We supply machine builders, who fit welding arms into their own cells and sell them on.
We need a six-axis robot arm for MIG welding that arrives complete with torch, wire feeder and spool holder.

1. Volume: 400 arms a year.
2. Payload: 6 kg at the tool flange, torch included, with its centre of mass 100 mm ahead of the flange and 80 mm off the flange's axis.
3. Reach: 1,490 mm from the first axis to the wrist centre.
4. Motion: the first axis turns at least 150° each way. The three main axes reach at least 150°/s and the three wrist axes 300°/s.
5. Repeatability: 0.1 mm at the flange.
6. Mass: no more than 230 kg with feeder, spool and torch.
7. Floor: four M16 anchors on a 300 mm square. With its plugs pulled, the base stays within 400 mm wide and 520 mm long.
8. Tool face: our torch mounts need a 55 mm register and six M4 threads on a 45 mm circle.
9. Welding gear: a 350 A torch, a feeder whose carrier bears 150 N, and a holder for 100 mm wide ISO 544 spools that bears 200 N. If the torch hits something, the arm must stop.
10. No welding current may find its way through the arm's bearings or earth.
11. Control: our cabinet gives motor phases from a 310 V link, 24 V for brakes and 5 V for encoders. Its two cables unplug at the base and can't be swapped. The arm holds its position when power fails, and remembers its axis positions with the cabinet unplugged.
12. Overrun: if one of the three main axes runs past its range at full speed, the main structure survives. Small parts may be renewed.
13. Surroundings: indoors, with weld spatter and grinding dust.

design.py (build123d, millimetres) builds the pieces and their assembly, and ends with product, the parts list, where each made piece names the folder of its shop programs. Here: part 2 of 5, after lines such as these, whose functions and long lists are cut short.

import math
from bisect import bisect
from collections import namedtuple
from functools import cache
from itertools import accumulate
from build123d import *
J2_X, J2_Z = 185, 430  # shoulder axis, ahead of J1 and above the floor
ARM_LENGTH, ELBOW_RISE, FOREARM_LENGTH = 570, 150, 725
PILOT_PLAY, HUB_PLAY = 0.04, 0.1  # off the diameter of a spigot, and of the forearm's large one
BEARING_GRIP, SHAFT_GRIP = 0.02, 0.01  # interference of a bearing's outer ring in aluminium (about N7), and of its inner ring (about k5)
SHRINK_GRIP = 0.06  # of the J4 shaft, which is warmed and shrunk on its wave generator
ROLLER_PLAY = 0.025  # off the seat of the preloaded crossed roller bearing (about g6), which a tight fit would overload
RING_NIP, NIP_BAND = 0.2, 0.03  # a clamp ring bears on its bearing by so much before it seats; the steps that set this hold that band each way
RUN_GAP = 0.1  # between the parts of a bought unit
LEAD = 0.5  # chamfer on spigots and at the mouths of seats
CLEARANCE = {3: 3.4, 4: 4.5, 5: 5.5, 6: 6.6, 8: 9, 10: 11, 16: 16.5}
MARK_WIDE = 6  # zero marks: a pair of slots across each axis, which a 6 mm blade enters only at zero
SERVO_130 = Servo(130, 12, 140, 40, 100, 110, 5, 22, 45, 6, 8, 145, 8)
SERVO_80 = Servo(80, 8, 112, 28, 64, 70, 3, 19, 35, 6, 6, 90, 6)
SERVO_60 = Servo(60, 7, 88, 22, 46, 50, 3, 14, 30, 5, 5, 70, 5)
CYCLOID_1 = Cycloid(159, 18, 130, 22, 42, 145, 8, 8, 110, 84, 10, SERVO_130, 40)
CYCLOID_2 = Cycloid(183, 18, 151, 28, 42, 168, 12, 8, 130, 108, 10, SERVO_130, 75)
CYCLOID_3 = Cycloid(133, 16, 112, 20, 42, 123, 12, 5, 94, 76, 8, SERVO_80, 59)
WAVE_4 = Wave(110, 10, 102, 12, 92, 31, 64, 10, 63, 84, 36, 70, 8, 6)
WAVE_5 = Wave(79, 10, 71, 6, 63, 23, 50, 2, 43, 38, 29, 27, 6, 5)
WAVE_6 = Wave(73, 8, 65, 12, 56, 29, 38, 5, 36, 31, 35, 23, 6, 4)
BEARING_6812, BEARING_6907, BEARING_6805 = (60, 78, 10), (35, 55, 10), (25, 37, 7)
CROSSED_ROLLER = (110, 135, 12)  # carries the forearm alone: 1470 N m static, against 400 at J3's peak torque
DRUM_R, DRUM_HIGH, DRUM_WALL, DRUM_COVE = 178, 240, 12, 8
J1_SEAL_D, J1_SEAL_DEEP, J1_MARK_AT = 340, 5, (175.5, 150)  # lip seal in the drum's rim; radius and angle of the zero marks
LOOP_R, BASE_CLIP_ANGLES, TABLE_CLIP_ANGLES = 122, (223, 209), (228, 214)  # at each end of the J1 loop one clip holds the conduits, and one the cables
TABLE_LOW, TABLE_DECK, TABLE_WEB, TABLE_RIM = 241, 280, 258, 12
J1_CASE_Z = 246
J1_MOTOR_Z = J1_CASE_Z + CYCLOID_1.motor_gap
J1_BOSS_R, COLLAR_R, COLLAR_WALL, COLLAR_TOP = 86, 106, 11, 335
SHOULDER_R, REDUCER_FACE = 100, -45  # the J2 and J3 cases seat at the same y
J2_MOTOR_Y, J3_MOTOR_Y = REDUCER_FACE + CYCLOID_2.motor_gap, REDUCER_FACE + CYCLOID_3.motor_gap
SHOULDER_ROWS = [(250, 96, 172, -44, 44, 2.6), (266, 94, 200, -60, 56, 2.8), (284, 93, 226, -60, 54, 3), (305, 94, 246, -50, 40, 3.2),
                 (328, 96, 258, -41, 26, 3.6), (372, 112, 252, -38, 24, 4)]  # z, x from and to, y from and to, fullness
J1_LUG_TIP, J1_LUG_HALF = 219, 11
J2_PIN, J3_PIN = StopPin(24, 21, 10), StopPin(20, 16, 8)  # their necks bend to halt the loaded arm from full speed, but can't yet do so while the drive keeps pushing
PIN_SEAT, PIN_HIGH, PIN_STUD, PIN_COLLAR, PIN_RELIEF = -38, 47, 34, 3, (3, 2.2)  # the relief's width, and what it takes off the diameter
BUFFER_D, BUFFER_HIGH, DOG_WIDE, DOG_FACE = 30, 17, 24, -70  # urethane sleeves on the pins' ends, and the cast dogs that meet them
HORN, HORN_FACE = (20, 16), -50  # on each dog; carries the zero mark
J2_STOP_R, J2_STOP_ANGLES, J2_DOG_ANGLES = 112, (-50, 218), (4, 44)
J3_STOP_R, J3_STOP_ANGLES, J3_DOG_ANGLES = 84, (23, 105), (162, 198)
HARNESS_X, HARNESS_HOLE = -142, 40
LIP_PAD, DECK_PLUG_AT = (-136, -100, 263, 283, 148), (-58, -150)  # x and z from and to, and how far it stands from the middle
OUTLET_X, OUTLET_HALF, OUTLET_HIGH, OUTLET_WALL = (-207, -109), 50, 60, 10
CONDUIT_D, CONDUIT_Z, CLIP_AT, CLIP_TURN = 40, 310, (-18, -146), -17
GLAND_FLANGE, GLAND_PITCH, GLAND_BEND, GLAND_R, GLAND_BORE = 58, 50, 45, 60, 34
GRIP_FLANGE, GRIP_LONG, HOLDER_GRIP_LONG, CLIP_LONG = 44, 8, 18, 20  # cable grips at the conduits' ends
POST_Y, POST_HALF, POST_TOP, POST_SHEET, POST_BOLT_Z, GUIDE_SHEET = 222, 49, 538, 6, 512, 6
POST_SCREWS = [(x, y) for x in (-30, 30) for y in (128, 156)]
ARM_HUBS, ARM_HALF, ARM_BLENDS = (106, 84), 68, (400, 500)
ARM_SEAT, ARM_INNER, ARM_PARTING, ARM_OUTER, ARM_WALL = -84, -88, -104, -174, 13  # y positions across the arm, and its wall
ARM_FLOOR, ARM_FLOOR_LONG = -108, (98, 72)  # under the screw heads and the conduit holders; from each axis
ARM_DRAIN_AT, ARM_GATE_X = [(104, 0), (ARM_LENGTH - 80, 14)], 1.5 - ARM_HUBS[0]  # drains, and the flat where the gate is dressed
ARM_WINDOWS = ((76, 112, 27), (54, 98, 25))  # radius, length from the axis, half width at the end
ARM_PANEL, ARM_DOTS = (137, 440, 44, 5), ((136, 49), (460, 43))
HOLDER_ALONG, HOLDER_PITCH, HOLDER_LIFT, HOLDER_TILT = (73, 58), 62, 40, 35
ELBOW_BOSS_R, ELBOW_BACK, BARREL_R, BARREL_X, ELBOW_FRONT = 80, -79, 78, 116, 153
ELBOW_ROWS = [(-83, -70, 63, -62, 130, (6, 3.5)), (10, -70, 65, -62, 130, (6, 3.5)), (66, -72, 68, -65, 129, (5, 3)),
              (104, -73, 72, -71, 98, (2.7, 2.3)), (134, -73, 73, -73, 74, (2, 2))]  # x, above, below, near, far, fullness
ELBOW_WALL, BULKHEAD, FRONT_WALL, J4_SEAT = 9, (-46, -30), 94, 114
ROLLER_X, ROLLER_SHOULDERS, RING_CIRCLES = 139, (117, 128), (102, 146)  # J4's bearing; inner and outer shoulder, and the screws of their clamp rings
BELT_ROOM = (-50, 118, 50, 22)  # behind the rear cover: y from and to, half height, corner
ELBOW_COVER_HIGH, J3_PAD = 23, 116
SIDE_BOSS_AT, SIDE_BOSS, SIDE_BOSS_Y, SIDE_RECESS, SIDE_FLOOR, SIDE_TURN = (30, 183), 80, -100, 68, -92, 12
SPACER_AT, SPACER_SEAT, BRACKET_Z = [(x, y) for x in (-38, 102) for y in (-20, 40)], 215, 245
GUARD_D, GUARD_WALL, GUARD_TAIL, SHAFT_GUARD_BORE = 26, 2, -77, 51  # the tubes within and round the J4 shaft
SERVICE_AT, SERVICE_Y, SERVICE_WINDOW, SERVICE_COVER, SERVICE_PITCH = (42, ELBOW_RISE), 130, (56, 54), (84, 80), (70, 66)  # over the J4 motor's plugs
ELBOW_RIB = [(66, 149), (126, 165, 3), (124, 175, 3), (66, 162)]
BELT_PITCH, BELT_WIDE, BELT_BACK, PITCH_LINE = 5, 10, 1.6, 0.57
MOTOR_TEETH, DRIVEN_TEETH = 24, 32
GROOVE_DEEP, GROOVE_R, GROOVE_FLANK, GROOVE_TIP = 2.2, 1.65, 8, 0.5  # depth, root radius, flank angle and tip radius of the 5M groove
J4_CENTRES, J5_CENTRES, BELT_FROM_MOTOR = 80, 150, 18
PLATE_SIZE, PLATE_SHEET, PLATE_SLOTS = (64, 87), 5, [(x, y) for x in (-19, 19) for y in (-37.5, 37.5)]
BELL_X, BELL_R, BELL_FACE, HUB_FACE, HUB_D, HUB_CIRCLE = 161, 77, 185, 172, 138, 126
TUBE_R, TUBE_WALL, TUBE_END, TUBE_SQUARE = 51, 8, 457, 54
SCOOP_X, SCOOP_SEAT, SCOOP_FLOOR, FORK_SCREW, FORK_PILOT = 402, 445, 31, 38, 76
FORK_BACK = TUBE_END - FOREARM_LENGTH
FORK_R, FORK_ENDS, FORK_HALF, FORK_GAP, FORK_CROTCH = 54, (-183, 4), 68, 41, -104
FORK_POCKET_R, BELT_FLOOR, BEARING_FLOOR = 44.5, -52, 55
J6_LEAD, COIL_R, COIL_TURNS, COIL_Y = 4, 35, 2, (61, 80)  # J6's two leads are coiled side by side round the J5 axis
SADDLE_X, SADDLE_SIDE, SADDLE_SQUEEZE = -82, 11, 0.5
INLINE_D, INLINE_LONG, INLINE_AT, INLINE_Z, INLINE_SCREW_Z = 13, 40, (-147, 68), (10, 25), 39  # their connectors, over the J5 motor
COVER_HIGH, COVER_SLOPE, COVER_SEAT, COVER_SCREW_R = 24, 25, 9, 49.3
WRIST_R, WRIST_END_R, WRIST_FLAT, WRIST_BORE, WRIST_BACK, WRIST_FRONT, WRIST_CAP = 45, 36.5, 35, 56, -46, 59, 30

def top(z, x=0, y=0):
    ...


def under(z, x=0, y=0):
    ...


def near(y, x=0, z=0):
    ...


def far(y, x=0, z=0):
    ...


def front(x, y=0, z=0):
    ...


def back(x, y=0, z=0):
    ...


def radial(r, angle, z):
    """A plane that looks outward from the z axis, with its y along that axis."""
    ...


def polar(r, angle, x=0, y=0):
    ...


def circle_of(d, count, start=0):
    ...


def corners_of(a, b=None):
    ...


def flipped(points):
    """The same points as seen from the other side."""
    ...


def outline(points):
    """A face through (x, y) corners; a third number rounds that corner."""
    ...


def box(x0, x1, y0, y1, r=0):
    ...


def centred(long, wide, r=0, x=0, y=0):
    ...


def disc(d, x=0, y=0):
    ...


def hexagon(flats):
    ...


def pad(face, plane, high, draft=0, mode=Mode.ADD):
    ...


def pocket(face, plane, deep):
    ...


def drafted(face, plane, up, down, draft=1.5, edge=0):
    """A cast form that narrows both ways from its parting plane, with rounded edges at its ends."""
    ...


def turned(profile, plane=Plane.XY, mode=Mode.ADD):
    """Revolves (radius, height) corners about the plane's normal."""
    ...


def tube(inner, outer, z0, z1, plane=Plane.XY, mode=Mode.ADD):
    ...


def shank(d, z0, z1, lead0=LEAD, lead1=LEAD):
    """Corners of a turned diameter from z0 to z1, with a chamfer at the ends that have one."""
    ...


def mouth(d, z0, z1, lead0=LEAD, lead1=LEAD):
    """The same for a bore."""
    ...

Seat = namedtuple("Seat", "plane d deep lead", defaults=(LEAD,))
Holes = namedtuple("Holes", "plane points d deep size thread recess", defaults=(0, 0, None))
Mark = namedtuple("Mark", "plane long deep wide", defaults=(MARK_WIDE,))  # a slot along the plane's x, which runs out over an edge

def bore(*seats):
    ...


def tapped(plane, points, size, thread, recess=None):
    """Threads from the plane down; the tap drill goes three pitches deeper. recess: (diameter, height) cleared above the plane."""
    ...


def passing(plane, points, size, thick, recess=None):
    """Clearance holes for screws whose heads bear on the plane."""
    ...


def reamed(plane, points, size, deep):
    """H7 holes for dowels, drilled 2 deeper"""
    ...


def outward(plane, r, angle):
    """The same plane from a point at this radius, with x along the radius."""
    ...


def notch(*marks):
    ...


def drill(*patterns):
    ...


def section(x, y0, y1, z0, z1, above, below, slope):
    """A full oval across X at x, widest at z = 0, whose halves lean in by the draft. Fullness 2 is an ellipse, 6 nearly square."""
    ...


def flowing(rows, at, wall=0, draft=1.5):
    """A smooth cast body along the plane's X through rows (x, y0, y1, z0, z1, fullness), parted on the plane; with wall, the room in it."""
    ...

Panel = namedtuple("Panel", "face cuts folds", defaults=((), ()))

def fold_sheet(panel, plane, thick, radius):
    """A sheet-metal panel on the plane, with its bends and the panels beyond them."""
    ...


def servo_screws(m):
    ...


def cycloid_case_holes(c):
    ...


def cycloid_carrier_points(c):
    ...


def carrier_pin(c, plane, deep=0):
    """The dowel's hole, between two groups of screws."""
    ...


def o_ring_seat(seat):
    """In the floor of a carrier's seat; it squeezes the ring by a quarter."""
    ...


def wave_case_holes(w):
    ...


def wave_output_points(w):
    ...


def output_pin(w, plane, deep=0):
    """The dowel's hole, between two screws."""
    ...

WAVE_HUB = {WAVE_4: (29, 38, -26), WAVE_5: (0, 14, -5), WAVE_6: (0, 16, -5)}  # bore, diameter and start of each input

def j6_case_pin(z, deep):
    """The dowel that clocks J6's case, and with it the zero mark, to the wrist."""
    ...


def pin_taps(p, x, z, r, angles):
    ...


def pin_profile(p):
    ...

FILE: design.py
@cache
def make_stop_pin(p):
    """Of soft steel and struck at its end, so that in an overrun its neck bends and the casting's thread stays whole."""
    with BuildPart() as pin:
        turned(pin_profile(p))
        tube(p.stud - PIN_RELIEF[1], p.stud, -PIN_RELIEF[0], 0, mode=Mode.SUBTRACT)
        drill(Holes(top(PIN_HIGH), [(0, 0)], p.key - 0.1, p.key + 2))
        pocket(hexagon(p.key), top(PIN_HIGH), p.key)
    return pin.part


def make_j2_stop_pin():
    return make_stop_pin(J2_PIN)


def make_j3_stop_pin():
    return make_stop_pin(J3_PIN)


@cache
def make_buffer(p):
    hole, start = (p.neck + RUN_GAP) / 2, PIN_HIGH - BUFFER_HIGH
    with BuildPart() as buffer:
        turned([(hole, start), (BUFFER_D / 2, start, 2), (BUFFER_D / 2, PIN_HIGH, 2), (hole, PIN_HIGH)])
    return buffer.part


# ================================================================ turntable
J1_CASE_SEAT = Seat(under(J1_CASE_Z), CYCLOID_1.pilot, CYCLOID_1.back + 4, 1)
J1_MOTOR_SEAT = Seat(top(J1_MOTOR_Z), SERVO_130.pilot, CYCLOID_1.motor_gap - J1_CASE_SEAT.deep + 1)
J1_CASE_SCREWS = passing(top(J1_MOTOR_Z - 10), cycloid_case_holes(CYCLOID_1).points, 8, CYCLOID_1.motor_gap - 10, (15, 10))
J1_MOTOR_SCREWS = tapped(top(J1_MOTOR_Z), servo_screws(SERVO_130), 8, 16)
J2_FACE, J2_BACK = near(REDUCER_FACE, J2_X, J2_Z), far(J2_MOTOR_Y, J2_X, J2_Z)
J2_CASE_SEAT = Seat(J2_FACE, CYCLOID_2.pilot, CYCLOID_2.motor_gap - 20, 1)
J2_MOTOR_SEAT = Seat(J2_BACK, SERVO_130.pilot, 21)
J2_CASE_SCREWS = tapped(J2_FACE, cycloid_case_holes(CYCLOID_2).points, 8, 16)
J2_MOTOR_SCREWS = tapped(J2_BACK, servo_screws(SERVO_130), 8, 13.5)
J2_BUFFERS = pin_taps(J2_PIN, J2_X, J2_Z, J2_STOP_R, J2_STOP_ANGLES)
J2_GREASE = tapped(top(J2_Z + SHOULDER_R - 3, J2_X, 0), [(0, 0)], 10, 18, (16, 4))
J1_GREASE = Holes(far(DRUM_R - 2, 0, (TABLE_WEB + TABLE_DECK) / 2), [(0, 0)], 14.5, DRUM_R - CYCLOID_1.pilot / 2, 16, 12, (24, 4))
OUTLET_POINTS = [(x, way * y) for x, y in ((OUTLET_X[0] + 11, OUTLET_HALF - 11), (OUTLET_X[1] - 9, 26)) for way in (-1, 1)]
TABLE_OUTLET = tapped(top(TABLE_DECK), OUTLET_POINTS, 5, 10)
TABLE_POST = tapped(top(TABLE_DECK), POST_SCREWS, 8, TABLE_DECK - TABLE_WEB)
CLIP = Pos(*CLIP_AT, TABLE_DECK) * Rot(0, 0, CLIP_TURN)
TABLE_CLIP = tapped(Plane(CLIP), [(0, 0)], 6, 12, (36, 6))
TABLE_HARNESS = [Seat(plane, HARNESS_HOLE, TABLE_DECK - TABLE_WEB - 1, 2) for plane in (under(TABLE_WEB + 1, HARNESS_X), top(TABLE_DECK, HARNESS_X))]  # one hole, chamfered at both ends
HARNESS_FACE = Seat(under(TABLE_WEB - 6, HARNESS_X), HARNESS_HOLE + 5, 7, 0)
TABLE_CLIPS = [Pos(*polar(LOOP_R, a), TABLE_WEB + 2) * Rot(0, 0, a - 90) * Rot(180, 0, 0) for a in TABLE_CLIP_ANGLES]
TABLE_LOOP = tapped(under(TABLE_WEB + 2), [polar(LOOP_R, -a) for a in TABLE_CLIP_ANGLES], 6, 12, (36, 3))
TABLE_SPARE = tapped(top(TABLE_DECK), [DECK_PLUG_AT], 10, 10, (40, 6))  # for the user's hose clip
J2_MARK_ANGLE = sum(J2_DOG_ANGLES) / 2
TABLE_MARKS = [Mark(outward(under(TABLE_LOW), J1_MARK_AT[0], -J1_MARK_AT[1]), 7, 20), Mark(outward(J2_FACE, SHOULDER_R - 4, 90 + J2_MARK_ANGLE), 10, 4)]  # J1, J2
OUTLET_FLAT = box(OUTLET_X[0] - 12, OUTLET_X[1] + 2, -OUTLET_HALF - 9, OUTLET_HALF + 9, 11)
POST_FLAT = box(-POST_HALF - 2, POST_HALF + 2, 112, DRUM_R + 14, 11)
MOTOR_PAD = centred(SERVO_130.square + 2, SERVO_130.square + 2, 12)
J2_LUG = outline([(234, 296), (283, 307, 8), (301, 321, 6), (275, 367, 6), (234, 367)])


@cache
def turntable_skin():
    """The casting's outside, parted on y = 0."""
    lip, parting = DRUM_R, near(0)
    with BuildPart() as skin:
        turned([(0, TABLE_LOW), (lip, TABLE_LOW), (lip, TABLE_DECK + 1.6, 3), (COLLAR_R, TABLE_DECK + 6, 4), (COLLAR_R - 3, COLLAR_TOP, 4), (0, COLLAR_TOP)])
        add(drafted(box(OUTLET_X[0] - 1, -150, TABLE_WEB + 6, TABLE_DECK + 3, 3), parting, OUTLET_HALF + 2, OUTLET_HALF + 2))
        add(drafted(outline([(165, TABLE_LOW + 3), (DRUM_R + 3, TABLE_LOW - 2), (J1_LUG_TIP, TABLE_LOW - 2, 2), (J1_LUG_TIP, 262), (244, 300), (165, 300)]), parting, J1_LUG_HALF, J1_LUG_HALF))
        add(flowing(SHOULDER_ROWS, Plane((0, 0, 0), (0, 0, 1), (0, 1, 0))))
        add(drafted(disc(2 * SHOULDER_R, J2_X, J2_Z), parting, -REDUCER_FACE, J2_MOTOR_Y))
        add(drafted(J2_LUG, parting, 3 - PIN_SEAT, 16))
        add(drafted(Pos(J2_X, J2_Z) * Rot(0, 0, J2_STOP_ANGLES[1]) * box(60, J2_STOP_R + 20, -21, 21, 19), parting, 3 - PIN_SEAT, 16))
        add(drafted(box(*LIP_PAD[:4]), parting, LIP_PAD[4], 6))
    return skin.part


@cache
def turntable_rooms(stock=0):
    """The motor's well, and the underside with the hollow of the shoulder.."""
    floor, inner = J1_MOTOR_Z - 6, COLLAR_R - COLLAR_WALL - 3
    with BuildPart() as well:
        turned([(0, floor), (inner, floor, 3), (inner + 1, COLLAR_TOP + 1), (0, COLLAR_TOP + 1)])
        pad(MOTOR_PAD, top(floor), 6 + stock, mode=Mode.SUBTRACT)
    with BuildPart() as below:
        turned([(0, TABLE_LOW - 8), (DRUM_R - TABLE_RIM, TABLE_LOW - 8), (DRUM_R - TABLE_RIM - 1, TABLE_WEB, 5), (J1_BOSS_R + 1, TABLE_WEB, 5), (J1_BOSS_R, J1_CASE_Z - stock), (0, J1_CASE_Z - stock)])
        loft([top(z) * box(x0, x1, y0, y1, 12) for z, x0, x1, y0, y1 in ((252, 108, 158, -38, 35), (288, 110, 206, -38, 31), (318, 112, 224, -26, 12), (336, 122, 222, -21, 8))], ruled=True)
    return well.part, below.part


def make_turntable():
    with BuildPart() as table:
        add(turntable_skin())
        add(turntable_rooms(), mode=Mode.SUBTRACT)
        pocket(disc(3 * DRUM_R), top(TABLE_LOW), 2)
        for flat in (OUTLET_FLAT, POST_FLAT):
            pad(flat, top(TABLE_DECK), 12, mode=Mode.SUBTRACT)
        bore(J1_CASE_SEAT, J1_MOTOR_SEAT, J2_CASE_SEAT, J2_MOTOR_SEAT, HARNESS_FACE, *TABLE_HARNESS)
        drill(J1_CASE_SCREWS, J1_MOTOR_SCREWS, J2_CASE_SCREWS, J2_MOTOR_SCREWS, J2_BUFFERS, J1_GREASE, J2_GREASE, TABLE_OUTLET, TABLE_POST, TABLE_CLIP, TABLE_LOOP, TABLE_SPARE)
        notch(*TABLE_MARKS)
    return table.part


OUTLET_SCREWS = passing(top(TABLE_DECK + OUTLET_HIGH - 3), OUTLET_POINTS, 5, OUTLET_HIGH - 3, (10, 4))
OUTLET_SIDE = near(-OUTLET_HALF + 2, HARNESS_X + 3, CONDUIT_Z)
OUTLET_BORE = Seat(OUTLET_SIDE, GLAND_BORE, OUTLET_WALL + 8, 1)
OUTLET_GLAND = tapped(OUTLET_SIDE, corners_of(GLAND_PITCH / 2), 4, 8)
OUTLET_LEADS = tapped(far(OUTLET_HALF - 2, HARNESS_X - 9, CONDUIT_Z - 2), corners_of(13, 12), 16, 10)


@cache
def outlet_skin():
    with BuildPart() as skin:
        pad(box(*OUTLET_X, -OUTLET_HALF - 1.5, OUTLET_HALF + 1.5, 4), top(TABLE_DECK), OUTLET_HIGH, 1)
        fillet(skin.faces().sort_by(Axis.Z)[-1].edges(), 1.5)
    return skin.part


@cache
def outlet_room():
    """Open below, between the two walls that the screws pass."""
    half = OUTLET_HALF - 2 - OUTLET_WALL
    with BuildPart() as room:
        pad(box(OUTLET_X[0] + 18, OUTLET_X[1] - 15, -half, half, 6), top(TABLE_DECK - 4), OUTLET_HIGH - 3, 1.5)
        fillet(room.faces().sort_by(Axis.Z)[-1].edges(), 3)
    return room.part


def make_harness_outlet():
    with BuildPart() as outlet:
        add(outlet_skin())
        add(outlet_room(), mode=Mode.SUBTRACT)
        for side in (OUTLET_SIDE, OUTLET_LEADS.plane):
            pad(centred(200, 100), side, 5, mode=Mode.SUBTRACT)
        bore(OUTLET_BORE)
        drill(OUTLET_SCREWS, OUTLET_GLAND, OUTLET_LEADS)
    return outlet.part


# ================================================================ lower arm
def arm_outline(inset):
    """Two hubs, joined by a waist that flares into each."""
    half, ends = ARM_HALF - inset, []
    for x, way, hub, blend in ((0, 1, ARM_HUBS[0], ARM_BLENDS[0]), (ARM_LENGTH, -1, ARM_HUBS[1], ARM_BLENDS[1])):
        axis = Vector(x, 0)
        centre = axis + Vector(way * math.sqrt((hub + blend) ** 2 - (ARM_HALF + blend) ** 2), ARM_HALF + blend)
        touch, waist = axis + (centre - axis).normalized() * (hub - inset), Vector(centre.X, half)
        ends.append((axis - Vector(way * (hub - inset), 0), touch, centre + ((touch + waist) / 2 - centre).normalized() * (blend + inset), waist))
    other = lambda p: Vector(p.X, -p.Y)
    (tip1, touch1, mid1, waist1), (tip2, touch2, mid2, waist2) = ends
    return Face(Wire([Edge.make_three_point_arc(touch1, tip1, other(touch1)), Edge.make_three_point_arc(other(touch1), other(mid1), other(waist1)), Edge.make_line(other(waist1), other(waist2)),
                      Edge.make_three_point_arc(other(waist2), other(mid2), other(touch2)), Edge.make_three_point_arc(other(touch2), tip2, touch2),
                      Edge.make_three_point_arc(touch2, mid2, waist2), Edge.make_line(waist2, waist1), Edge.make_three_point_arc(waist1, mid1, touch1)]))


def arm_window(k):
    """A drop: round the hub, tapering toward the arm's middle. From the hub's axis, x toward the middle."""
    r, long, half = ARM_WINDOWS[k]
    lean = math.degrees(math.asin(r / math.hypot(long, half)) - math.atan2(half, long))
    side = polar(r / math.cos(math.radians((90 + lean) / 2)), 90 - lean + (90 + lean) / 2)
    return outline([(long, -half, 14), (long, half, 14), (*side, r), (side[0], -side[1], r)])


def hub(k, y, side=near):
    """A plane on hub k of the arm, with x toward the arm's middle."""
    return side(y, k * ARM_LENGTH).rotated((0, 180 * k, 0))


ARM_DRIVES = (CYCLOID_2, CYCLOID_3)
ARM_SEATS = [Seat(far(ARM_SEAT, k * ARM_LENGTH), c.carrier, 3) for k, c in enumerate(ARM_DRIVES)]
ARM_SCREWS = [passing(near(ARM_FLOOR, k * ARM_LENGTH), cycloid_carrier_points(c), c.carrier_screw, ARM_SEAT - 3 - ARM_FLOOR) for k, c in enumerate(ARM_DRIVES)]
ARM_HOLDERS = [tapped(hub(k, ARM_INNER, far), [(HOLDER_ALONG[k], way * HOLDER_PITCH / 2) for way in (-1, 1)], 5, ARM_INNER - ARM_FLOOR) for k in (0, 1)]
ARM_DRAINS = Holes(far(DOG_FACE), ARM_DRAIN_AT, 7, DOG_FACE - ARM_INNER + ARM_WALL + 1)
ARM_PINS = [carrier_pin(c, seat.plane.offset(-seat.deep), c.carrier_screw) for c, seat in zip(ARM_DRIVES, ARM_SEATS)]
ARM_GREASE = tapped(near(ARM_FLOOR), [(0, 0), (ARM_LENGTH, 0)], 10, ARM_SEAT - 3 - ARM_FLOOR)  # the second ports of J2 and J3
ARM_DOGS = ((0, J2_STOP_R, J2_DOG_ANGLES), (ARM_LENGTH, J3_STOP_R, J3_DOG_ANGLES))
ARM_MARKS = [Mark(outward(far(HORN_FACE, x), r - DOG_WIDE / 2 - 8, -sum(angles) / 2), DOG_WIDE + 6, 4) for x, r, angles in ARM_DOGS]


def arm_dog(x, r, angles):
    """A stop dog on the inner side, as seen from there."""
    return outline([(*polar(r + out * DOG_WIDE / 2, -angles[k], x), DOG_WIDE / 2 - 3) for out, k in ((-1, 0), (1, 0), (1, 1), (-1, 1))])


def arm_horn(x, r, angles):
    """In the dog's middle."""
    return Pos(x) * Rot(0, 0, -sum(angles) / 2) * centred(*HORN, 3, polar(r, (angles[1] - angles[0]) / 2)[0])


@cache
def arm_skin():
    start, end, half, deep = ARM_PANEL
    with BuildPart() as skin:
        pad(arm_outline(0), near(ARM_PARTING), ARM_PARTING - ARM_OUTER, 6)
        fillet(skin.faces().sort_by(Axis.Y)[0].edges(), 14)
        pad(arm_outline(0), far(ARM_PARTING), ARM_INNER - ARM_PARTING, 3)
        fillet(skin.faces().sort_by(Axis.Y)[-1].edges(), 5)
        pad(box(start, end, -half, half, 22), far(ARM_OUTER), deep, 55, Mode.SUBTRACT)
        for x, z in ARM_DOTS:
            for way in (-1, 1):
                pad(disc(22, x, way * z), near(ARM_OUTER + 6), 7.5, 20)
        for k, c in enumerate(ARM_DRIVES):
            pad(disc(c.carrier + 22), far(ARM_INNER - 2, k * ARM_LENGTH), ARM_SEAT - ARM_INNER + 2, 10)
        for dog in ARM_DOGS:
            pad(arm_dog(*dog), far(ARM_INNER - 4), DOG_FACE - ARM_INNER + 4, 2)
            pad(arm_horn(*dog), far(DOG_FACE), HORN_FACE - DOG_FACE, 2)
    return skin.part


@cache
def arm_room():
    """The hollow through which the harness runs, open by both windows."""
    floor, roof = ARM_INNER - ARM_WALL, ARM_OUTER + ARM_WALL + 2
    with BuildPart() as room:
        pad(arm_outline(ARM_WALL), near(floor), floor - roof, 6)
        fillet(room.faces().filter_by(Plane.XZ).edges(), 6)
        for k, (r, long) in enumerate(zip(ARM_HUBS, ARM_FLOOR_LONG)):
            pad(box(-r, long, -r, r), hub(k, floor + 1), floor + 1 - ARM_FLOOR, mode=Mode.SUBTRACT)
            pad(arm_window(k), hub(k, roof + 12), roof + 12 - ARM_OUTER + 4)
    return room.part


def make_lower_arm():
    with BuildPart() as arm:
        add(arm_skin())
        add(arm_room(), mode=Mode.SUBTRACT)
        pad(centred(80, 80), back(ARM_GATE_X, ARM_PARTING), 5, mode=Mode.SUBTRACT)
        bore(*ARM_SEATS, *map(o_ring_seat, ARM_SEATS))
        drill(*ARM_SCREWS, *ARM_PINS, ARM_GREASE, *ARM_HOLDERS, ARM_DRAINS)
        notch(*ARM_MARKS)
    return arm.part


# ================================================================ elbow
J3_FACE, J3_BACK = near(REDUCER_FACE), far(J3_MOTOR_Y)
J3_CASE_SEAT = Seat(J3_FACE, CYCLOID_3.pilot, CYCLOID_3.motor_gap - 18, 1)
J3_MOTOR_SEAT = Seat(J3_BACK, SERVO_80.pilot, 19)
J3_CASE_SCREWS = tapped(J3_FACE, cycloid_case_holes(CYCLOID_3).points, 5, 12)
J3_MOTOR_SCREWS = tapped(J3_BACK, servo_screws(SERVO_80), 6, 10)
J3_BUFFERS = pin_taps(J3_PIN, 0, 0, J3_STOP_R, J3_STOP_ANGLES)
J3_GREASE = Holes(under(-110, -30, -11), [(0, 0)], 8.5, 69, 10, 12, (16, 8))
ELBOW_NOSE, ELBOW_REAR = front(ELBOW_FRONT, 0, ELBOW_RISE), back(ELBOW_BACK, 0, ELBOW_RISE)
J4_FLOOR, BELT_WALL = front(J4_SEAT, 0, ELBOW_RISE), back(BULKHEAD[0], 0, ELBOW_RISE)
J4_BEARING_SEAT = Seat(ELBOW_NOSE, CROSSED_ROLLER[1], ELBOW_FRONT - ROLLER_X)
J4_RING_SCREWS = tapped(ELBOW_NOSE, circle_of(RING_CIRCLES[1], 12, 15), 4, 11)
J4_ROOM = Seat(ELBOW_NOSE, ROLLER_SHOULDERS[1], ELBOW_FRONT - J4_SEAT, 0)
J4_PILOT = Seat(J4_FLOOR, WAVE_4.pilot, WAVE_4.pilot_long + 2)
J4_CASE_SCREWS = tapped(J4_FLOOR, wave_case_holes(WAVE_4).points, 4, 9)
J4_TAIL_SEAT = Seat(BELT_WALL, BEARING_6907[1], BULKHEAD[1] - BULKHEAD[0])  # bored in line with the pilot; the bearing's outer ring floats in it
J4_GUARD_SEAT = Seat(J4_FLOOR.offset(-J4_PILOT.deep), J4_TAIL_SEAT.d, J4_SEAT - J4_PILOT.deep - FRONT_WALL)

J4_MOTOR_WINDOW = centred(SERVO_60.square + 8, SERVO_60.square + 3, 6, J4_CENTRES)
J4_CABLE_HOLES = [Holes(BELT_WALL, [(-31, way * 31)], d - 1.5, 17, d, 16) for way, d in ((1, 20), (-1, 16))]  # for the wrist's power and signal connectors
J4_ACCESS = tapped(top(SPACER_SEAT), [(BULKHEAD[0] - BELT_FROM_MOTOR + 9, 0)], 10, SPACER_SEAT - ELBOW_RISE - BELT_ROOM[2], (16, 12))  # to the pulley's set screw
J4_MARK = Mark(outward(ELBOW_NOSE, BARREL_R - 2, 0), 6, 8)
J3_MARK = Mark(outward(J3_FACE, ELBOW_BOSS_R - 6, -90), 12, 4)
SERVICE_FACE, SERVICE_OPENING = far(SERVICE_Y, *SERVICE_AT), centred(*SERVICE_WINDOW, 10)
SERVICE_SCREWS = tapped(SERVICE_FACE, corners_of(SERVICE_PITCH[0] / 2, SERVICE_PITCH[1] / 2), 4, 8)
J4_PLATE_SCREWS = tapped(BELT_WALL, [(J4_CENTRES + x, y) for x, y in PLATE_SLOTS], 5, 9)
BELT_POCKET = box(*BELT_ROOM[:2], -BELT_ROOM[2], BELT_ROOM[2], BELT_ROOM[3])
ELBOW_COVER_POINTS = [(-48, -47), (55, -58), (124, 0), (80, 55), (0, 55), (-55, 24)]
ELBOW_COVER_SCREWS = tapped(ELBOW_REAR, ELBOW_COVER_POINTS, 4, 9)
SIDE_FACE = Plane(near(SIDE_FLOOR, *SIDE_BOSS_AT).location * Rot(0, 0, -90 - SIDE_TURN))
SIDE_POCKET = centred(SIDE_RECESS, SIDE_RECESS, 7, *SIDE_BOSS_AT)
SIDE_SCREWS = tapped(SIDE_FACE, corners_of(GLAND_PITCH / 2), 4, 9)
SIDE_GRIP_SEAT = Seat(SIDE_FACE, GRIP_FLANGE, GRIP_LONG)
ELBOW_SPACERS = tapped(top(SPACER_SEAT), SPACER_AT, 8, 16, (22, 12))
ELBOW_GLANDS = tapped(under(ELBOW_RISE - 61), flipped([(-8, 40), (-8, 68)]), 16, 12, (25, 7))
ELBOW_BLANKS = tapped(near(-55), [(80, 117), (44, 122)], 20, 12, (28, 16))  # spare cable entries
ELBOW_PORTS = [tapped(near(-39), [(77, 82)], 16, 10, (21, 17)), tapped(near(-39), [(44, 86)], 10, 10, (15, 17)), Holes(near(-57), [(127, 197)], 5, 20, 6, 12, (11, 13))]  # two spare; the vent of J4
ELBOW_AXIS = Plane((0, 0, ELBOW_RISE), (1, 0, 0), (0, 1, 0))
ELBOW_WEB = outline([(-76, 0), (0, -60), (78, -10, 30), (121, 78), (121, 120), (-76, 120)])
ELBOW_EAR = outline([(-60, -20), (-79, -30), (-80, -72, 6), (-62, -98, 6), (-42, -110, 3), (10, -116, 4), (22, -60)])


@cache
def elbow_skin():
    """The casting's outside, parted on y = 0, with stock on the rear face and the service cover's pad."""
    parting = near(0)
    with BuildPart() as skin:
        add(flowing(ELBOW_ROWS, ELBOW_AXIS))
        turned([(0, BARREL_X), (BARREL_R - 6, BARREL_X), (BARREL_R, BARREL_X + 2, 3), (BARREL_R, ELBOW_FRONT), (0, ELBOW_FRONT)], front(0, 0, ELBOW_RISE))
        add(drafted(ELBOW_WEB, parting, -REDUCER_FACE - 4, J3_MOTOR_Y - 4, 2, 3))
        add(drafted(disc(2 * ELBOW_BOSS_R), parting, -REDUCER_FACE, J3_MOTOR_Y - 2))
        pad(disc(J3_PAD), far(J3_MOTOR_Y - 2), 2, 10)
        add(drafted(ELBOW_EAR, parting, 24, 8, 2))
        add(drafted(centred(SIDE_BOSS + 4, SIDE_BOSS + 4, 12, *SIDE_BOSS_AT), parting, -SIDE_BOSS_Y, 6, 1))
        add(drafted(centred(26, 30, 7, 138, ELBOW_RISE + 8), parting, BARREL_R + 3, 6, 1.5))  # label pad
        add(drafted(outline(ELBOW_RIB), parting, BARREL_R - 2, 6, 1))
        add(drafted(centred(SERVICE_COVER[0] + 6, SERVICE_COVER[1] + 6, 10, *SERVICE_AT), parting, 6, SERVICE_Y + 3, 1))
    return skin.part


@cache
def elbow_room():
    """The room round the J4 motor and shaft between two bulkheads, and the conduit's way in.."""
    with BuildPart() as room:
        add(flowing(ELBOW_ROWS, ELBOW_AXIS, ELBOW_WALL))
        pad(centred(300, 200), front(BULKHEAD[1], 0, ELBOW_RISE), FRONT_WALL - BULKHEAD[1], mode=Mode.INTERSECT)
        pad(disc(40, *SIDE_BOSS_AT), near(-30), -SIDE_BOSS_Y - 26)
        pad(SERVICE_OPENING, SERVICE_FACE.offset(-40), 47)
        for holes in (ELBOW_GLANDS, ELBOW_BLANKS):
            for x, y in holes.points:
                pad(disc(holes.size + 14, x, y), holes.plane.offset(-holes.thread), 30, -8, Mode.SUBTRACT)  # bosses for their threads
    return room.part


def make_elbow_housing():
    with BuildPart() as elbow:
        add(elbow_skin())
        add(elbow_room(), mode=Mode.SUBTRACT)
        pad(centred(300, 200), ELBOW_REAR, 10, mode=Mode.SUBTRACT)
        pad(centred(300, 200), SERVICE_FACE, 10, mode=Mode.SUBTRACT)
        pocket(BELT_POCKET, ELBOW_REAR, BULKHEAD[0] - ELBOW_BACK)
        pocket(J4_MOTOR_WINDOW, BELT_WALL, BULKHEAD[1] - BULKHEAD[0] + 1)
        pad(SIDE_POCKET, near(SIDE_FLOOR), 12, mode=Mode.SUBTRACT)
        bore(SIDE_GRIP_SEAT, J3_CASE_SEAT, J3_MOTOR_SEAT, J4_BEARING_SEAT, J4_ROOM, J4_PILOT, J4_GUARD_SEAT, J4_TAIL_SEAT)
        drill(J3_CASE_SCREWS, J3_MOTOR_SCREWS, J3_BUFFERS, J3_GREASE, J4_CASE_SCREWS, J4_RING_SCREWS, *J4_CABLE_HOLES, J4_ACCESS, J4_PLATE_SCREWS, ELBOW_COVER_SCREWS, SERVICE_SCREWS,
              SIDE_SCREWS, ELBOW_SPACERS, ELBOW_GLANDS, ELBOW_BLANKS, *ELBOW_PORTS)
        notch(J3_MARK, J4_MARK)
    return elbow.part


SERVICE_PANEL, SERVICE_SHEET = Panel(centred(*SERVICE_COVER, 7), [disc(CLEARANCE[4], *p) for p in SERVICE_SCREWS.points]), 2


def make_service_cover():
    with BuildPart() as cover:
        fold_sheet(SERVICE_PANEL, Plane.XY, SERVICE_SHEET, 0)
    return cover.part


ELBOW_COVER_HOLES = passing(top(12), ELBOW_COVER_POINTS, 4, 12, (8, 12))


def elbow_cover_outline(inset):
    _, above, below, y0, y1, fullness = ELBOW_ROWS[0]
    wire = Plane((0, 0, 0), (0, 0, -1), (1, 0, 0)) * section(0, above + inset, below - inset, y0 + inset, y1 - inset, *fullness, math.tan(math.radians(1.5)))
    return Face(wire)


@cache
def elbow_cover_skin():
    """From its seat, z rearward."""
    with BuildPart() as skin:
        loft([top(z) * elbow_cover_outline(inset) for z, inset in ((0, 0), (12, 1), (ELBOW_COVER_HIGH - 2, 6), (ELBOW_COVER_HIGH, 10))], ruled=True)
    return skin.part


@cache
def elbow_cover_room():
    with BuildPart() as room:
        pad(BELT_POCKET, top(0), ELBOW_COVER_HIGH - 4, 8)
        fillet(room.faces().sort_by(Axis.Z)[-1].edges(), 4)
    return room.part


def make_elbow_cover():
    with BuildPart() as cover:
        add(elbow_cover_skin())
        add(elbow_cover_room(), mode=Mode.SUBTRACT)
        drill(ELBOW_COVER_HOLES)
    return cover.part


# ================================================================ forearm tube: x from J3, on the J4 axis
TUBE_ROWS = [(x, -r, r, -r, r, n) for x, r, n in ((BELL_FACE - 6, TUBE_R + 0.5, 2), (300, TUBE_R, 2), (380, TUBE_R, 2), (420, TUBE_R + 1.5, 3.2), (TUBE_END, TUBE_SQUARE, 4.6))]
BELL_SEAT = Seat(back(BELL_X), HUB_D, HUB_FACE - BELL_X)
BELL_SCREWS = passing(front(BELL_FACE), circle_of(HUB_CIRCLE, 8, 22.5), 6, BELL_FACE - HUB_FACE)
FORK_SCREWS = passing(back(SCOOP_SEAT), corners_of(FORK_SCREW), 6, TUBE_END - SCOOP_SEAT)
BELL_PIN, TUBE_PIN = reamed(back(HUB_FACE), [(HUB_CIRCLE / 2, 0)], 6, 7), reamed(front(TUBE_END), [(FORK_PILOT / 2 + 8, 0)], 6, 6)
BELL_MARK = Mark(outward(back(BELL_X), BARREL_R - 2, 0), 6, 6)
TUBE_SPIGOT = [(FORK_PILOT / 2 - PILOT_PLAY / 2, TUBE_END), (FORK_PILOT / 2 - PILOT_PLAY / 2, TUBE_END + 4 - LEAD), (FORK_PILOT / 2 - LEAD, TUBE_END + 4)]


@cache
def forearm_skin():
    with BuildPart() as skin:
        add(flowing(TUBE_ROWS, Plane((0, 0, 0), (1, 0, 0), (0, 1, 0)), draft=1))
        turned([(0, BELL_X), (BELL_R, BELL_X), (BELL_R, BELL_X + 13, 16), (BELL_R - 8, BELL_FACE), (TUBE_R + 4, BELL_FACE), (TUBE_R - 2, BELL_FACE + 8), (0, BELL_FACE + 8)], front(0))
    return skin.part


@cache
def forearm_room():
    inner = TUBE_R - TUBE_WALL
    with BuildPart() as room:
        turned([(0, BELL_X - 5), (inner, BELL_X - 5), (inner, 360, 20), (32, 400, 20), (32, TUBE_END + 10), (0, TUBE_END + 10)], front(0))
    return room.part


def scoop(way):
    return outline([(SCOOP_X, way * 75), (SCOOP_X, way * SCOOP_FLOOR, 8), (SCOOP_SEAT, way * SCOOP_FLOOR, 3.2), (SCOOP_SEAT, way * 75)])


def make_forearm_tube():
    with BuildPart() as forearm:
        add(forearm_skin())
        turned([(0, TUBE_END), *TUBE_SPIGOT, (0, TUBE_END + 4)], front(0))
        add(forearm_room(), mode=Mode.SUBTRACT)
        for side in (near(-SCOOP_FLOOR), far(SCOOP_FLOOR)):
            for way in (-1, 1):
                pad(scoop(way), side, 30, mode=Mode.SUBTRACT)
        bore(BELL_SEAT)
        drill(BELL_SCREWS, FORK_SCREWS, BELL_PIN, TUBE_PIN)
        notch(BELL_MARK)
    return forearm.part


# ================================================================ wrist fork and its covers: from J5
def stadium(r):
    return box(FORK_ENDS[0] - r, FORK_ENDS[1] + r, -r, r, r)


FORK_ROWS = [(x, -y, y, -z, z, n) for x, y, z, n in ((FORK_BACK, TUBE_SQUARE, TUBE_SQUARE, 4.6), (-240, 56, 53.5, 4.6), (-205, 61, 52.5, 4.8), (-170, 63, 51, 5))]
FORK_SEAT = Seat(back(FORK_BACK), FORK_PILOT, 5)
FORK_GRIP_SEAT = Seat(back(FORK_BACK + FORK_SEAT.deep), 70, GRIP_LONG - 1)  # the tube's spigot keeps the grip in it
FORK_TAPS = tapped(back(FORK_BACK), corners_of(FORK_SCREW), 6, 12)
FORK_PIN = reamed(back(FORK_BACK), TUBE_PIN.points, 6, 7)
FORK_MARK = Mark(outward(far(FORK_HALF), FORK_ENDS[1] + FORK_R - 3, 0), 8, FORK_HALF - FORK_GAP + 0.5)
COVER_POINTS = [*(polar(COVER_SCREW_R, 180 + way * 49, FORK_ENDS[0]) for way in (-1, 1)), *((x, way * COVER_SCREW_R) for x in (-130, -35) for way in (-1, 1)),
                *(polar(COVER_SCREW_R, way * 45, FORK_ENDS[1]) for way in (-1, 1))]
FORK_COVER_TAPS = [tapped(side(way * FORK_HALF), COVER_POINTS, 4, 9) for side, way in ((near, -1), (far, 1))]
J5_SEAT = Seat(near(BELT_FLOOR), WAVE_5.body, -BELT_FLOOR - FORK_GAP + 1)
J5_CASE_SCREWS = tapped(near(BELT_FLOOR), wave_case_holes(WAVE_5).points, 4, 11)
J5_PLATE_SCREWS = tapped(near(BELT_FLOOR), [(x - J5_CENTRES, y) for x, y in PLATE_SLOTS], 5, 12)
J5_BEARING_SEAT = Seat(far(BEARING_FLOOR), BEARING_6812[1] - BEARING_GRIP, BEARING_6812[2])
J5_BEARING_HOLE = Seat(far(BEARING_FLOOR), 73, BEARING_FLOOR - FORK_GAP + 1, 0)
FORK_CLIP = tapped(far(BEARING_FLOOR), flipped([(SADDLE_X, COIL_R - SADDLE_SIDE), (INLINE_AT[0], INLINE_SCREW_Z)]), 4, 8)
J5_MOTOR_WINDOW = centred(SERVO_60.square + 8, SERVO_60.square + 4, 6, -J5_CENTRES)


@cache
def fork_skin():
    """The casting's outside, parted on z = 0."""
    with BuildPart() as skin:
        pad(stadium(FORK_R), near(FORK_HALF), 2 * FORK_HALF)
        add(flowing(FORK_ROWS, Plane.XY, draft=1))
        for plane in (top(-FORK_R - 1), under(FORK_R + 1)):
            loft([plane.offset(z) * box(FORK_CROTCH - lean, 90, -FORK_GAP - lean, FORK_GAP + lean, 12) for z, lean in ((0, 1.2), (FORK_R + 1, 0))], mode=Mode.SUBTRACT)
    return skin.part


@cache
def fork_room():
    """The J5 motor's room, with its windows and the cables' way from the tube.."""
    with BuildPart() as room:
        pad(box(-222, FORK_CROTCH - 10, -42, 42, 10), top(-43), 86)
        fillet(room.faces().filter_by(Plane.XY).edges(), 8)
        pad(disc(66), back(-200), -FORK_BACK - 200 + 5)
        pad(J5_MOTOR_WINDOW, near(-30), FORK_HALF - 30 + 5)
        pad(outline([(-218, -32, 26), (-J5_CENTRES + 34, -32, 6), (-J5_CENTRES + 34, 32, 6), (-218, 32, 26)]), far(30), FORK_HALF - 30 + 5)
    return room.part


def make_wrist_fork():
    with BuildPart() as fork:
        add(fork_skin())
        add(fork_room(), mode=Mode.SUBTRACT)
        pad(stadium(FORK_POCKET_R), near(BELT_FLOOR), 20, mode=Mode.SUBTRACT)
        pad(stadium(FORK_POCKET_R), far(BEARING_FLOOR), 20, mode=Mode.SUBTRACT)
        bore(FORK_SEAT, FORK_GRIP_SEAT, J5_SEAT, J5_BEARING_SEAT, J5_BEARING_HOLE)
        drill(FORK_TAPS, FORK_PIN, *FORK_COVER_TAPS, J5_CASE_SCREWS, J5_PLATE_SCREWS, FORK_CLIP)
        notch(FORK_MARK)
    return fork.part


COVER_HOLES = passing(top(COVER_SEAT), COVER_POINTS, 4, COVER_SEAT, (8, 16))


@cache
def wrist_cover_skin():
    """From its seat, z outward."""
    with BuildPart() as skin:
        pad(stadium(FORK_R), top(0), 8, 2)
        pad(stadium(FORK_R - 8 * math.tan(math.radians(2))), top(8), COVER_HIGH - 8, COVER_SLOPE)
        fillet(skin.faces().sort_by(Axis.Z)[-1].edges(), 8)
    return skin.part


@cache
def wrist_cover_room():
    with BuildPart() as room:
        pad(stadium(FORK_POCKET_R), top(0), COVER_HIGH - 4, 10)
        fillet(room.faces().sort_by(Axis.Z)[-1].edges(), 5)
    return room.part


def make_wrist_cover():
    with BuildPart() as cover:
        add(wrist_cover_skin())
        add(wrist_cover_room(), mode=Mode.SUBTRACT)
        drill(COVER_HOLES)
    return cover.part


# ================================================================ J4 and J5 drive trains
ROLLER_END, HUB_BACK, J4_OUTPUT = ROLLER_X + CROSSED_ROLLER[2], ROLLER_X + 1.5, J4_SEAT + WAVE_4.reach
SKIRT_BORE = WAVE_4.body + 2
HUB_PROFILE = [*shank(CROSSED_ROLLER[0] - ROLLER_PLAY, HUB_BACK, ROLLER_END, LEAD, 0), *shank(ROLLER_SHOULDERS[0], ROLLER_END, BELL_X + 1, 0, 0), *shank(HUB_D - HUB_PLAY, BELL_X + 1, HUB_FACE),
               *mouth(BEARING_6805[0], HUB_FACE, J4_OUTPUT), *mouth(WAVE_4.output, J4_OUTPUT, J4_OUTPUT - 4, 0, LEAD), *mouth(SKIRT_BORE, J4_OUTPUT - 4, HUB_BACK, 0, LEAD)]
HUB_RING_TAPS = tapped(under(HUB_BACK), circle_of(RING_CIRCLES[0], 12, 15), 4, 8)
HUB_SCREWS = passing(top(J4_OUTPUT + 8), wave_output_points(WAVE_4), 6, 8, (11, HUB_FACE - J4_OUTPUT - 8))
HUB_TAPS = tapped(top(HUB_FACE), BELL_SCREWS.points, 6, HUB_FACE - BELL_X - 1)
HUB_PINS = [output_pin(WAVE_4, under(J4_OUTPUT), 7), reamed(top(HUB_FACE), BELL_PIN.points, 6, 6)]


def make_j4_hub():
    with BuildPart() as part:
        turned(HUB_PROFILE)
        drill(HUB_SCREWS, HUB_TAPS, HUB_RING_TAPS, *HUB_PINS)
    return part.part


INNER_RING_BACK, OUTER_RING_BACK, OUTER_RING_FACE = ROLLER_X - 4, ELBOW_FRONT + RING_NIP, BELL_X - 1
INNER_RING_PROFILE = [*shank(ROLLER_SHOULDERS[0], INNER_RING_BACK, ROLLER_X), *shank(CROSSED_ROLLER[0] - HUB_PLAY, ROLLER_X, HUB_BACK - RING_NIP, 0, 0.3), *mouth(SKIRT_BORE, HUB_BACK - RING_NIP, INNER_RING_BACK)]
INNER_RING_SCREWS = passing(under(INNER_RING_BACK), HUB_RING_TAPS.points, 4, HUB_BACK - INNER_RING_BACK)
OUTER_RING_PROFILE = [*shank(CROSSED_ROLLER[1] - HUB_PLAY, ROLLER_END, OUTER_RING_BACK, LEAD, 0), *shank(2 * BARREL_R, OUTER_RING_BACK, OUTER_RING_FACE), *mouth(ROLLER_SHOULDERS[1], OUTER_RING_FACE, ROLLER_END)]
OUTER_RING_SCREWS = passing(top(OUTER_RING_FACE - 4), J4_RING_SCREWS.points, 4, OUTER_RING_FACE - 4 - ELBOW_FRONT, (7.5, 4))
OUTER_RING_GAP = Mark(outward(top(OUTER_RING_FACE), BARREL_R - 2, 0), 8, OUTER_RING_FACE - ELBOW_FRONT + 0.5, MARK_WIDE + 2)  # the zero marks' blade bridges the ring here


def make_inner_clamp_ring():
    with BuildPart() as part:
        turned(INNER_RING_PROFILE)
        drill(INNER_RING_SCREWS)
    return part.part


def make_outer_clamp_ring():
    with BuildPart() as part:
        turned(OUTER_RING_PROFILE)
        drill(OUTER_RING_SCREWS)
        notch(OUTER_RING_GAP)
    return part.part


SHAFT_TAIL, SHAFT_SOCKET, SHAFT_D, SHAFT_BORE, SOCKET_D = -68, J4_SEAT + WAVE_HUB[WAVE_4][2], 40, WAVE_HUB[WAVE_4][0], 48
SHAFT_SHOULDER, SHAFT_FLAT, SOCKET_BORE = BULKHEAD[0] + BEARING_6907[2], BEARING_6907[0] / 2 - 0.8, WAVE_HUB[WAVE_4][1] - SHRINK_GRIP
SHAFT_PROFILE = [*shank(BEARING_6907[0] - PILOT_PLAY / 2, SHAFT_TAIL, BULKHEAD[0] - 1, LEAD, 0), *shank(BEARING_6907[0] + SHAFT_GRIP, BULKHEAD[0] - 0.5, SHAFT_SHOULDER, 0, 0), *shank(SHAFT_D, SHAFT_SHOULDER, SHAFT_SOCKET - 12, 0, 0),
                 *shank(SOCKET_D, SHAFT_SOCKET - 6, SHAFT_SOCKET + 14, 0), *mouth(SOCKET_BORE, SHAFT_SOCKET + 14, SHAFT_SOCKET, LEAD, 0), *mouth(SHAFT_BORE, SHAFT_SOCKET, SHAFT_TAIL, 0, 0)]
SHAFT_SET = [tapped(radial(SOCKET_D / 2, a, SHAFT_SOCKET + 7), [(0, 0)], 5, 6) for a in (0, 90)]
PULLEY_Z = BULKHEAD[0] - BELT_FROM_MOTOR + 1  # where the teeth of the J4 pulleys begin
SHAFT_FLATS = radial(SHAFT_FLAT, 90, PULLEY_Z + 8)


def make_j4_shaft():
    with BuildPart() as part:
        turned(SHAFT_PROFILE)
        pad(centred(20, 10), SHAFT_FLATS, 2, mode=Mode.SUBTRACT)
        drill(*SHAFT_SET)
    return part.part


SHAFT_GUARD_X = (SHAFT_SHOULDER + 1, J4_SEAT - J4_PILOT.deep)
SHAFT_GUARD_PROFILE = [*shank(J4_TAIL_SEAT.d - HUB_PLAY, *SHAFT_GUARD_X), *mouth(SHAFT_GUARD_BORE, *SHAFT_GUARD_X[::-1], 0, 0)]


def make_shaft_guard():
    """Stands still round the J4 shaft from wall to wall, and keeps the harness off it."""
    with BuildPart() as part:
        turned(SHAFT_GUARD_PROFILE)
    return part.part


GUARD_JOURNAL = GUARD_TAIL + 12
GUARD_PROFILE = [*shank(BEARING_6805[0] - PILOT_PLAY / 2, GUARD_TAIL, GUARD_JOURNAL, LEAD, 0), *shank(GUARD_D, GUARD_JOURNAL, J4_OUTPUT, 0, 0), *shank(BEARING_6805[0] - PILOT_PLAY, J4_OUTPUT + LEAD, HUB_FACE, 0),
                 *mouth(GUARD_D - 2 * GUARD_WALL, HUB_FACE, GUARD_TAIL, 0, 0)]


def make_guard_tube():
    """Its shoulder seats in the mouth of the hub, and its tail runs in a bearing in the J4 pulley."""
    with BuildPart() as part:
        turned(GUARD_PROFILE)
    return part.part


def make_guard_bush():
    """Rounds the tube's mouth, over which the wrist's cables turn. It is slit, and goes in after their plugs have passed."""
    bore_ = GUARD_D / 2 - GUARD_WALL
    with BuildPart() as bush:
        turned([(bore_ - 1.5, -8), (bore_ - 0.5, -8), (bore_, -7), (bore_, 0), (bore_ + 2.5, 0), (bore_ + 2.5, 2.5, 1.2), (bore_ - 1.5, 2.5, 2.4)])
    return bush.part


def pulley_r(teeth):
    return teeth * BELT_PITCH / math.pi / 2 - PITCH_LINE


TEETH_LONG = 13.5
Pulley = namedtuple("Pulley", "teeth bore key hub bearing", defaults=(None,))  # hub: its diameters and ends behind the flange
MOTOR_PULLEY, J4_PULLEY, J5_PULLEY = Pulley(MOTOR_TEETH, 14, 5, ((28, -10),)), Pulley(DRIVEN_TEETH, 35, 0, ((38.5, -17), (49, -14)), BEARING_6805), Pulley(DRIVEN_TEETH, 10, 3, ())
J4_PULLEY_SET = tapped(radial(49 / 2, -90, -8), [(0, 0)], 4, 8)


def pulley_profile(p):
    ends = [z for _, z in p.hub] + [-2]
    hub = [corner for (d, z0), z1 in zip(p.hub, ends[1:]) for corner in shank(d, z0, z1, 0.3, 0)]
    r = pulley_r(p.teeth)
    floor = TEETH_LONG - p.bearing[2] if p.bearing else TEETH_LONG
    seat = mouth(p.bearing[1] - BEARING_GRIP, TEETH_LONG, floor, 0.3, 0) if p.bearing else []
    return [*hub, *shank(2 * round(r + 3), -2, 0, 0.3, 0.3), *shank(2 * r, 0, TEETH_LONG, 0, 0.3), *seat, *mouth(p.bore, floor, ends[0], 0 if seat else 0.3, 0.3)]


def keyway_top(p):
    return p.bore / 2 + 0.4 * p.key + 0.3


def toothed(teeth):
    """A pulley's section: round roots, flared flanks and rounded tips."""
    tip, (cos, sin) = pulley_r(teeth), polar(1, GROOVE_FLANK)
    apex = tip - GROOVE_DEEP + GROOVE_R - GROOVE_R / sin
    lip = GROOVE_FLANK - math.degrees(math.asin(apex * sin / tip))
    groove = ((tip, -lip, GROOVE_TIP), (apex, 0, GROOVE_R), (tip, lip, GROOVE_TIP))
    return outline([(*polar(r, 360 * k / teeth + angle), corner) for k in range(teeth) for r, angle, corner in groove])


@cache
def make_pulley(p):
    with BuildPart() as pulley:
        turned(pulley_profile(p))
        pocket(disc(2 * pulley_r(p.teeth) + 2).cut(toothed(p.teeth)).face(), top(TEETH_LONG), TEETH_LONG)
        if p.key:
            pocket(box(0, keyway_top(p), -p.key / 2, p.key / 2), top(TEETH_LONG), 40)
        else:
            drill(J4_PULLEY_SET)
    return pulley.part


def make_motor_pulley():
    return make_pulley(MOTOR_PULLEY)


def make_j4_pulley():
    return make_pulley(J4_PULLEY)


def make_j5_pulley():
    return make_pulley(J5_PULLEY)


PULLEY_WASHER, WASHER_SHEET = Panel(disc(42), [disc(CLEARANCE[5])]), 1.5


@cache
def make_pulley_washer():
    with BuildPart() as washer:
        fold_sheet(PULLEY_WASHER, Plane.XY, WASHER_SHEET, 0)
    return washer.part


PLATE_TAPS = tapped(top(PLATE_SHEET), servo_screws(SERVO_60), 5, PLATE_SHEET)
PLATE_SEAT = Seat(top(PLATE_SHEET), SERVO_60.pilot, PLATE_SHEET, 0)
MOTOR_PLATE = Panel(centred(*PLATE_SIZE, 8), [centred(10, CLEARANCE[5], CLEARANCE[5] / 2, x, y) for x, y in PLATE_SLOTS])


@cache
def make_motor_plate():
    with BuildPart() as plate:
        fold_sheet(MOTOR_PLATE, Plane.XY, PLATE_SHEET, 0)
        bore(PLATE_SEAT)
        drill(PLATE_TAPS)
    return plate.part


def make_belt(centres):
    """From the driven pulley's axis, x toward the motor; its teeth lie in the pulleys' grooves."""
    def loop(extra):
        big, small = pulley_r(DRIVEN_TEETH) + extra, pulley_r(MOTOR_TEETH) + extra
        a = math.degrees(math.acos((big - small) / centres))
        p, q = [polar(big, way * a) for way in (1, -1)], [polar(small, way * a, centres) for way in (1, -1)]
        return Face(Wire([Edge.make_three_point_arc(p[0], (-big, 0), p[1]), Edge.make_line(p[1], q[1]), Edge.make_three_point_arc(q[1], (centres + small, 0), q[0]), Edge.make_line(q[0], p[0])]))
    with BuildPart() as belt:
        pad(loop(BELT_BACK).cut(loop(0)).face(), top(1), BELT_WIDE)
    return belt.part


# ================================================================ wrist: z along J6, x along J5
WRIST_PROFILE = [(WRIST_END_R - LEAD, WRIST_BACK), (WRIST_END_R, WRIST_BACK + LEAD), (WRIST_END_R, -42), (WRIST_R, -27, 20), (WRIST_R, 27, 20), (WRIST_END_R, 44),
                 (WRIST_END_R, WRIST_FRONT - LEAD), (WRIST_END_R - LEAD, WRIST_FRONT), *mouth(WRIST_BORE, WRIST_FRONT, WRIST_BACK)]
WRIST_INSIDE = WRIST_BORE / 2 + 0.5  # seat of the J5 screws
WRIST_SEAT = Seat(back(-WRIST_FLAT), WAVE_5.output, 2)
WRIST_WINDOW = Seat(front(WRIST_FLAT), WAVE_5.output, WRIST_FLAT + WRIST_INSIDE)
WRIST_SCREWS = passing(front(-WRIST_INSIDE), [(y, x) for x, y in wave_output_points(WAVE_5)], 5, WRIST_FLAT - 2 - WRIST_INSIDE)
WRIST_TRUNNION = tapped(front(WRIST_FLAT), circle_of(49, 4, 45), 4, 9)
WRIST_PIN = output_pin(WAVE_5, outward(WRIST_SEAT.plane.offset(-WRIST_SEAT.deep), 0, -90), 3)._replace(d=3.5)  # the drill goes through; the reamer leaves a shoulder for the pin
WRIST_MARK = Mark(outward(WRIST_WINDOW.plane, WRIST_FRONT - 8, 90), 13, 4)
WRIST_FRONT_TAPS, WRIST_CASE_PIN = tapped(top(WRIST_FRONT), wave_case_holes(WAVE_6).points, 4, 11), j6_case_pin(WRIST_FRONT, 7)
WRIST_BACK_TAPS = tapped(under(WRIST_BACK), circle_of(WAVE_6.circle, 4, 45), 4, 9)


def make_wrist_body():
    with BuildPart() as body:
        turned(WRIST_PROFILE)
        for side in (WRIST_SEAT.plane, WRIST_WINDOW.plane):
            pad(centred(100, 120), side, 12, mode=Mode.SUBTRACT)
        bore(WRIST_SEAT, WRIST_WINDOW)
        drill(WRIST_SCREWS, WRIST_PIN, WRIST_CASE_PIN, WRIST_TRUNNION, WRIST_FRONT_TAPS, WRIST_BACK_TAPS)
        notch(WRIST_MARK)
    return body.part


CAP_END = WRIST_BACK - WRIST_CAP
CAP_PROFILE = [(0, CAP_END), (WRIST_END_R, CAP_END, 6), (WRIST_END_R, WRIST_BACK - LEAD), (WRIST_END_R - LEAD, WRIST_BACK), *mouth(50, WRIST_BACK, CAP_END + 4, LEAD, 0), (0, CAP_END + 4)]
CAP_SCREWS = passing(under(WRIST_BACK - 9), WRIST_BACK_TAPS.points, 4, 9, (12, WRIST_CAP - 9))


def make_wrist_cap():
    with BuildPart() as cap:
        turned(CAP_PROFILE)
        drill(CAP_SCREWS)
    return cap.part


TRUNNION_BORE, TRUNNION_END = 28, BEARING_FLOOR + 3.5
TRUNNION_PROFILE = [*shank(WAVE_5.output - PILOT_PLAY, WRIST_FLAT - 3, WRIST_FLAT, LEAD, 0), *shank(BEARING_6812[0] + SHAFT_GRIP, WRIST_FLAT, BEARING_FLOOR + 0.5, LEAD, 0),
                    *shank(66, BEARING_FLOOR + 0.5, TRUNNION_END), *mouth(TRUNNION_BORE, TRUNNION_END, WRIST_FLAT - 3, 2, 1.5)]
TRUNNION_TAPS = tapped(top(TRUNNION_END), circle_of(42, 2, 90), 4, 8)
TRUNNION_SCREWS = passing(top(WRIST_FLAT + 17), WRIST_TRUNNION.points, 4, 17, (8, 7))


def make_trunnion():
    with BuildPart() as part:
        turned(TRUNNION_PROFILE)
        drill(TRUNNION_SCREWS, TRUNNION_TAPS)
    return part.part


BUSH_Y, BUSH_LEADS = (BEARING_FLOOR - 11, BEARING_FLOOR - 1), circle_of(J6_LEAD + 0.6, 2)


def make_trunnion_bush():
    """Grips the J6 pair, so that neither twist nor pull reaches the motor's plugs."""
    return make_cable_grip(TRUNNION_BORE, BUSH_Y[1] - BUSH_Y[0], tuple((J6_LEAD, p) for p in BUSH_LEADS))
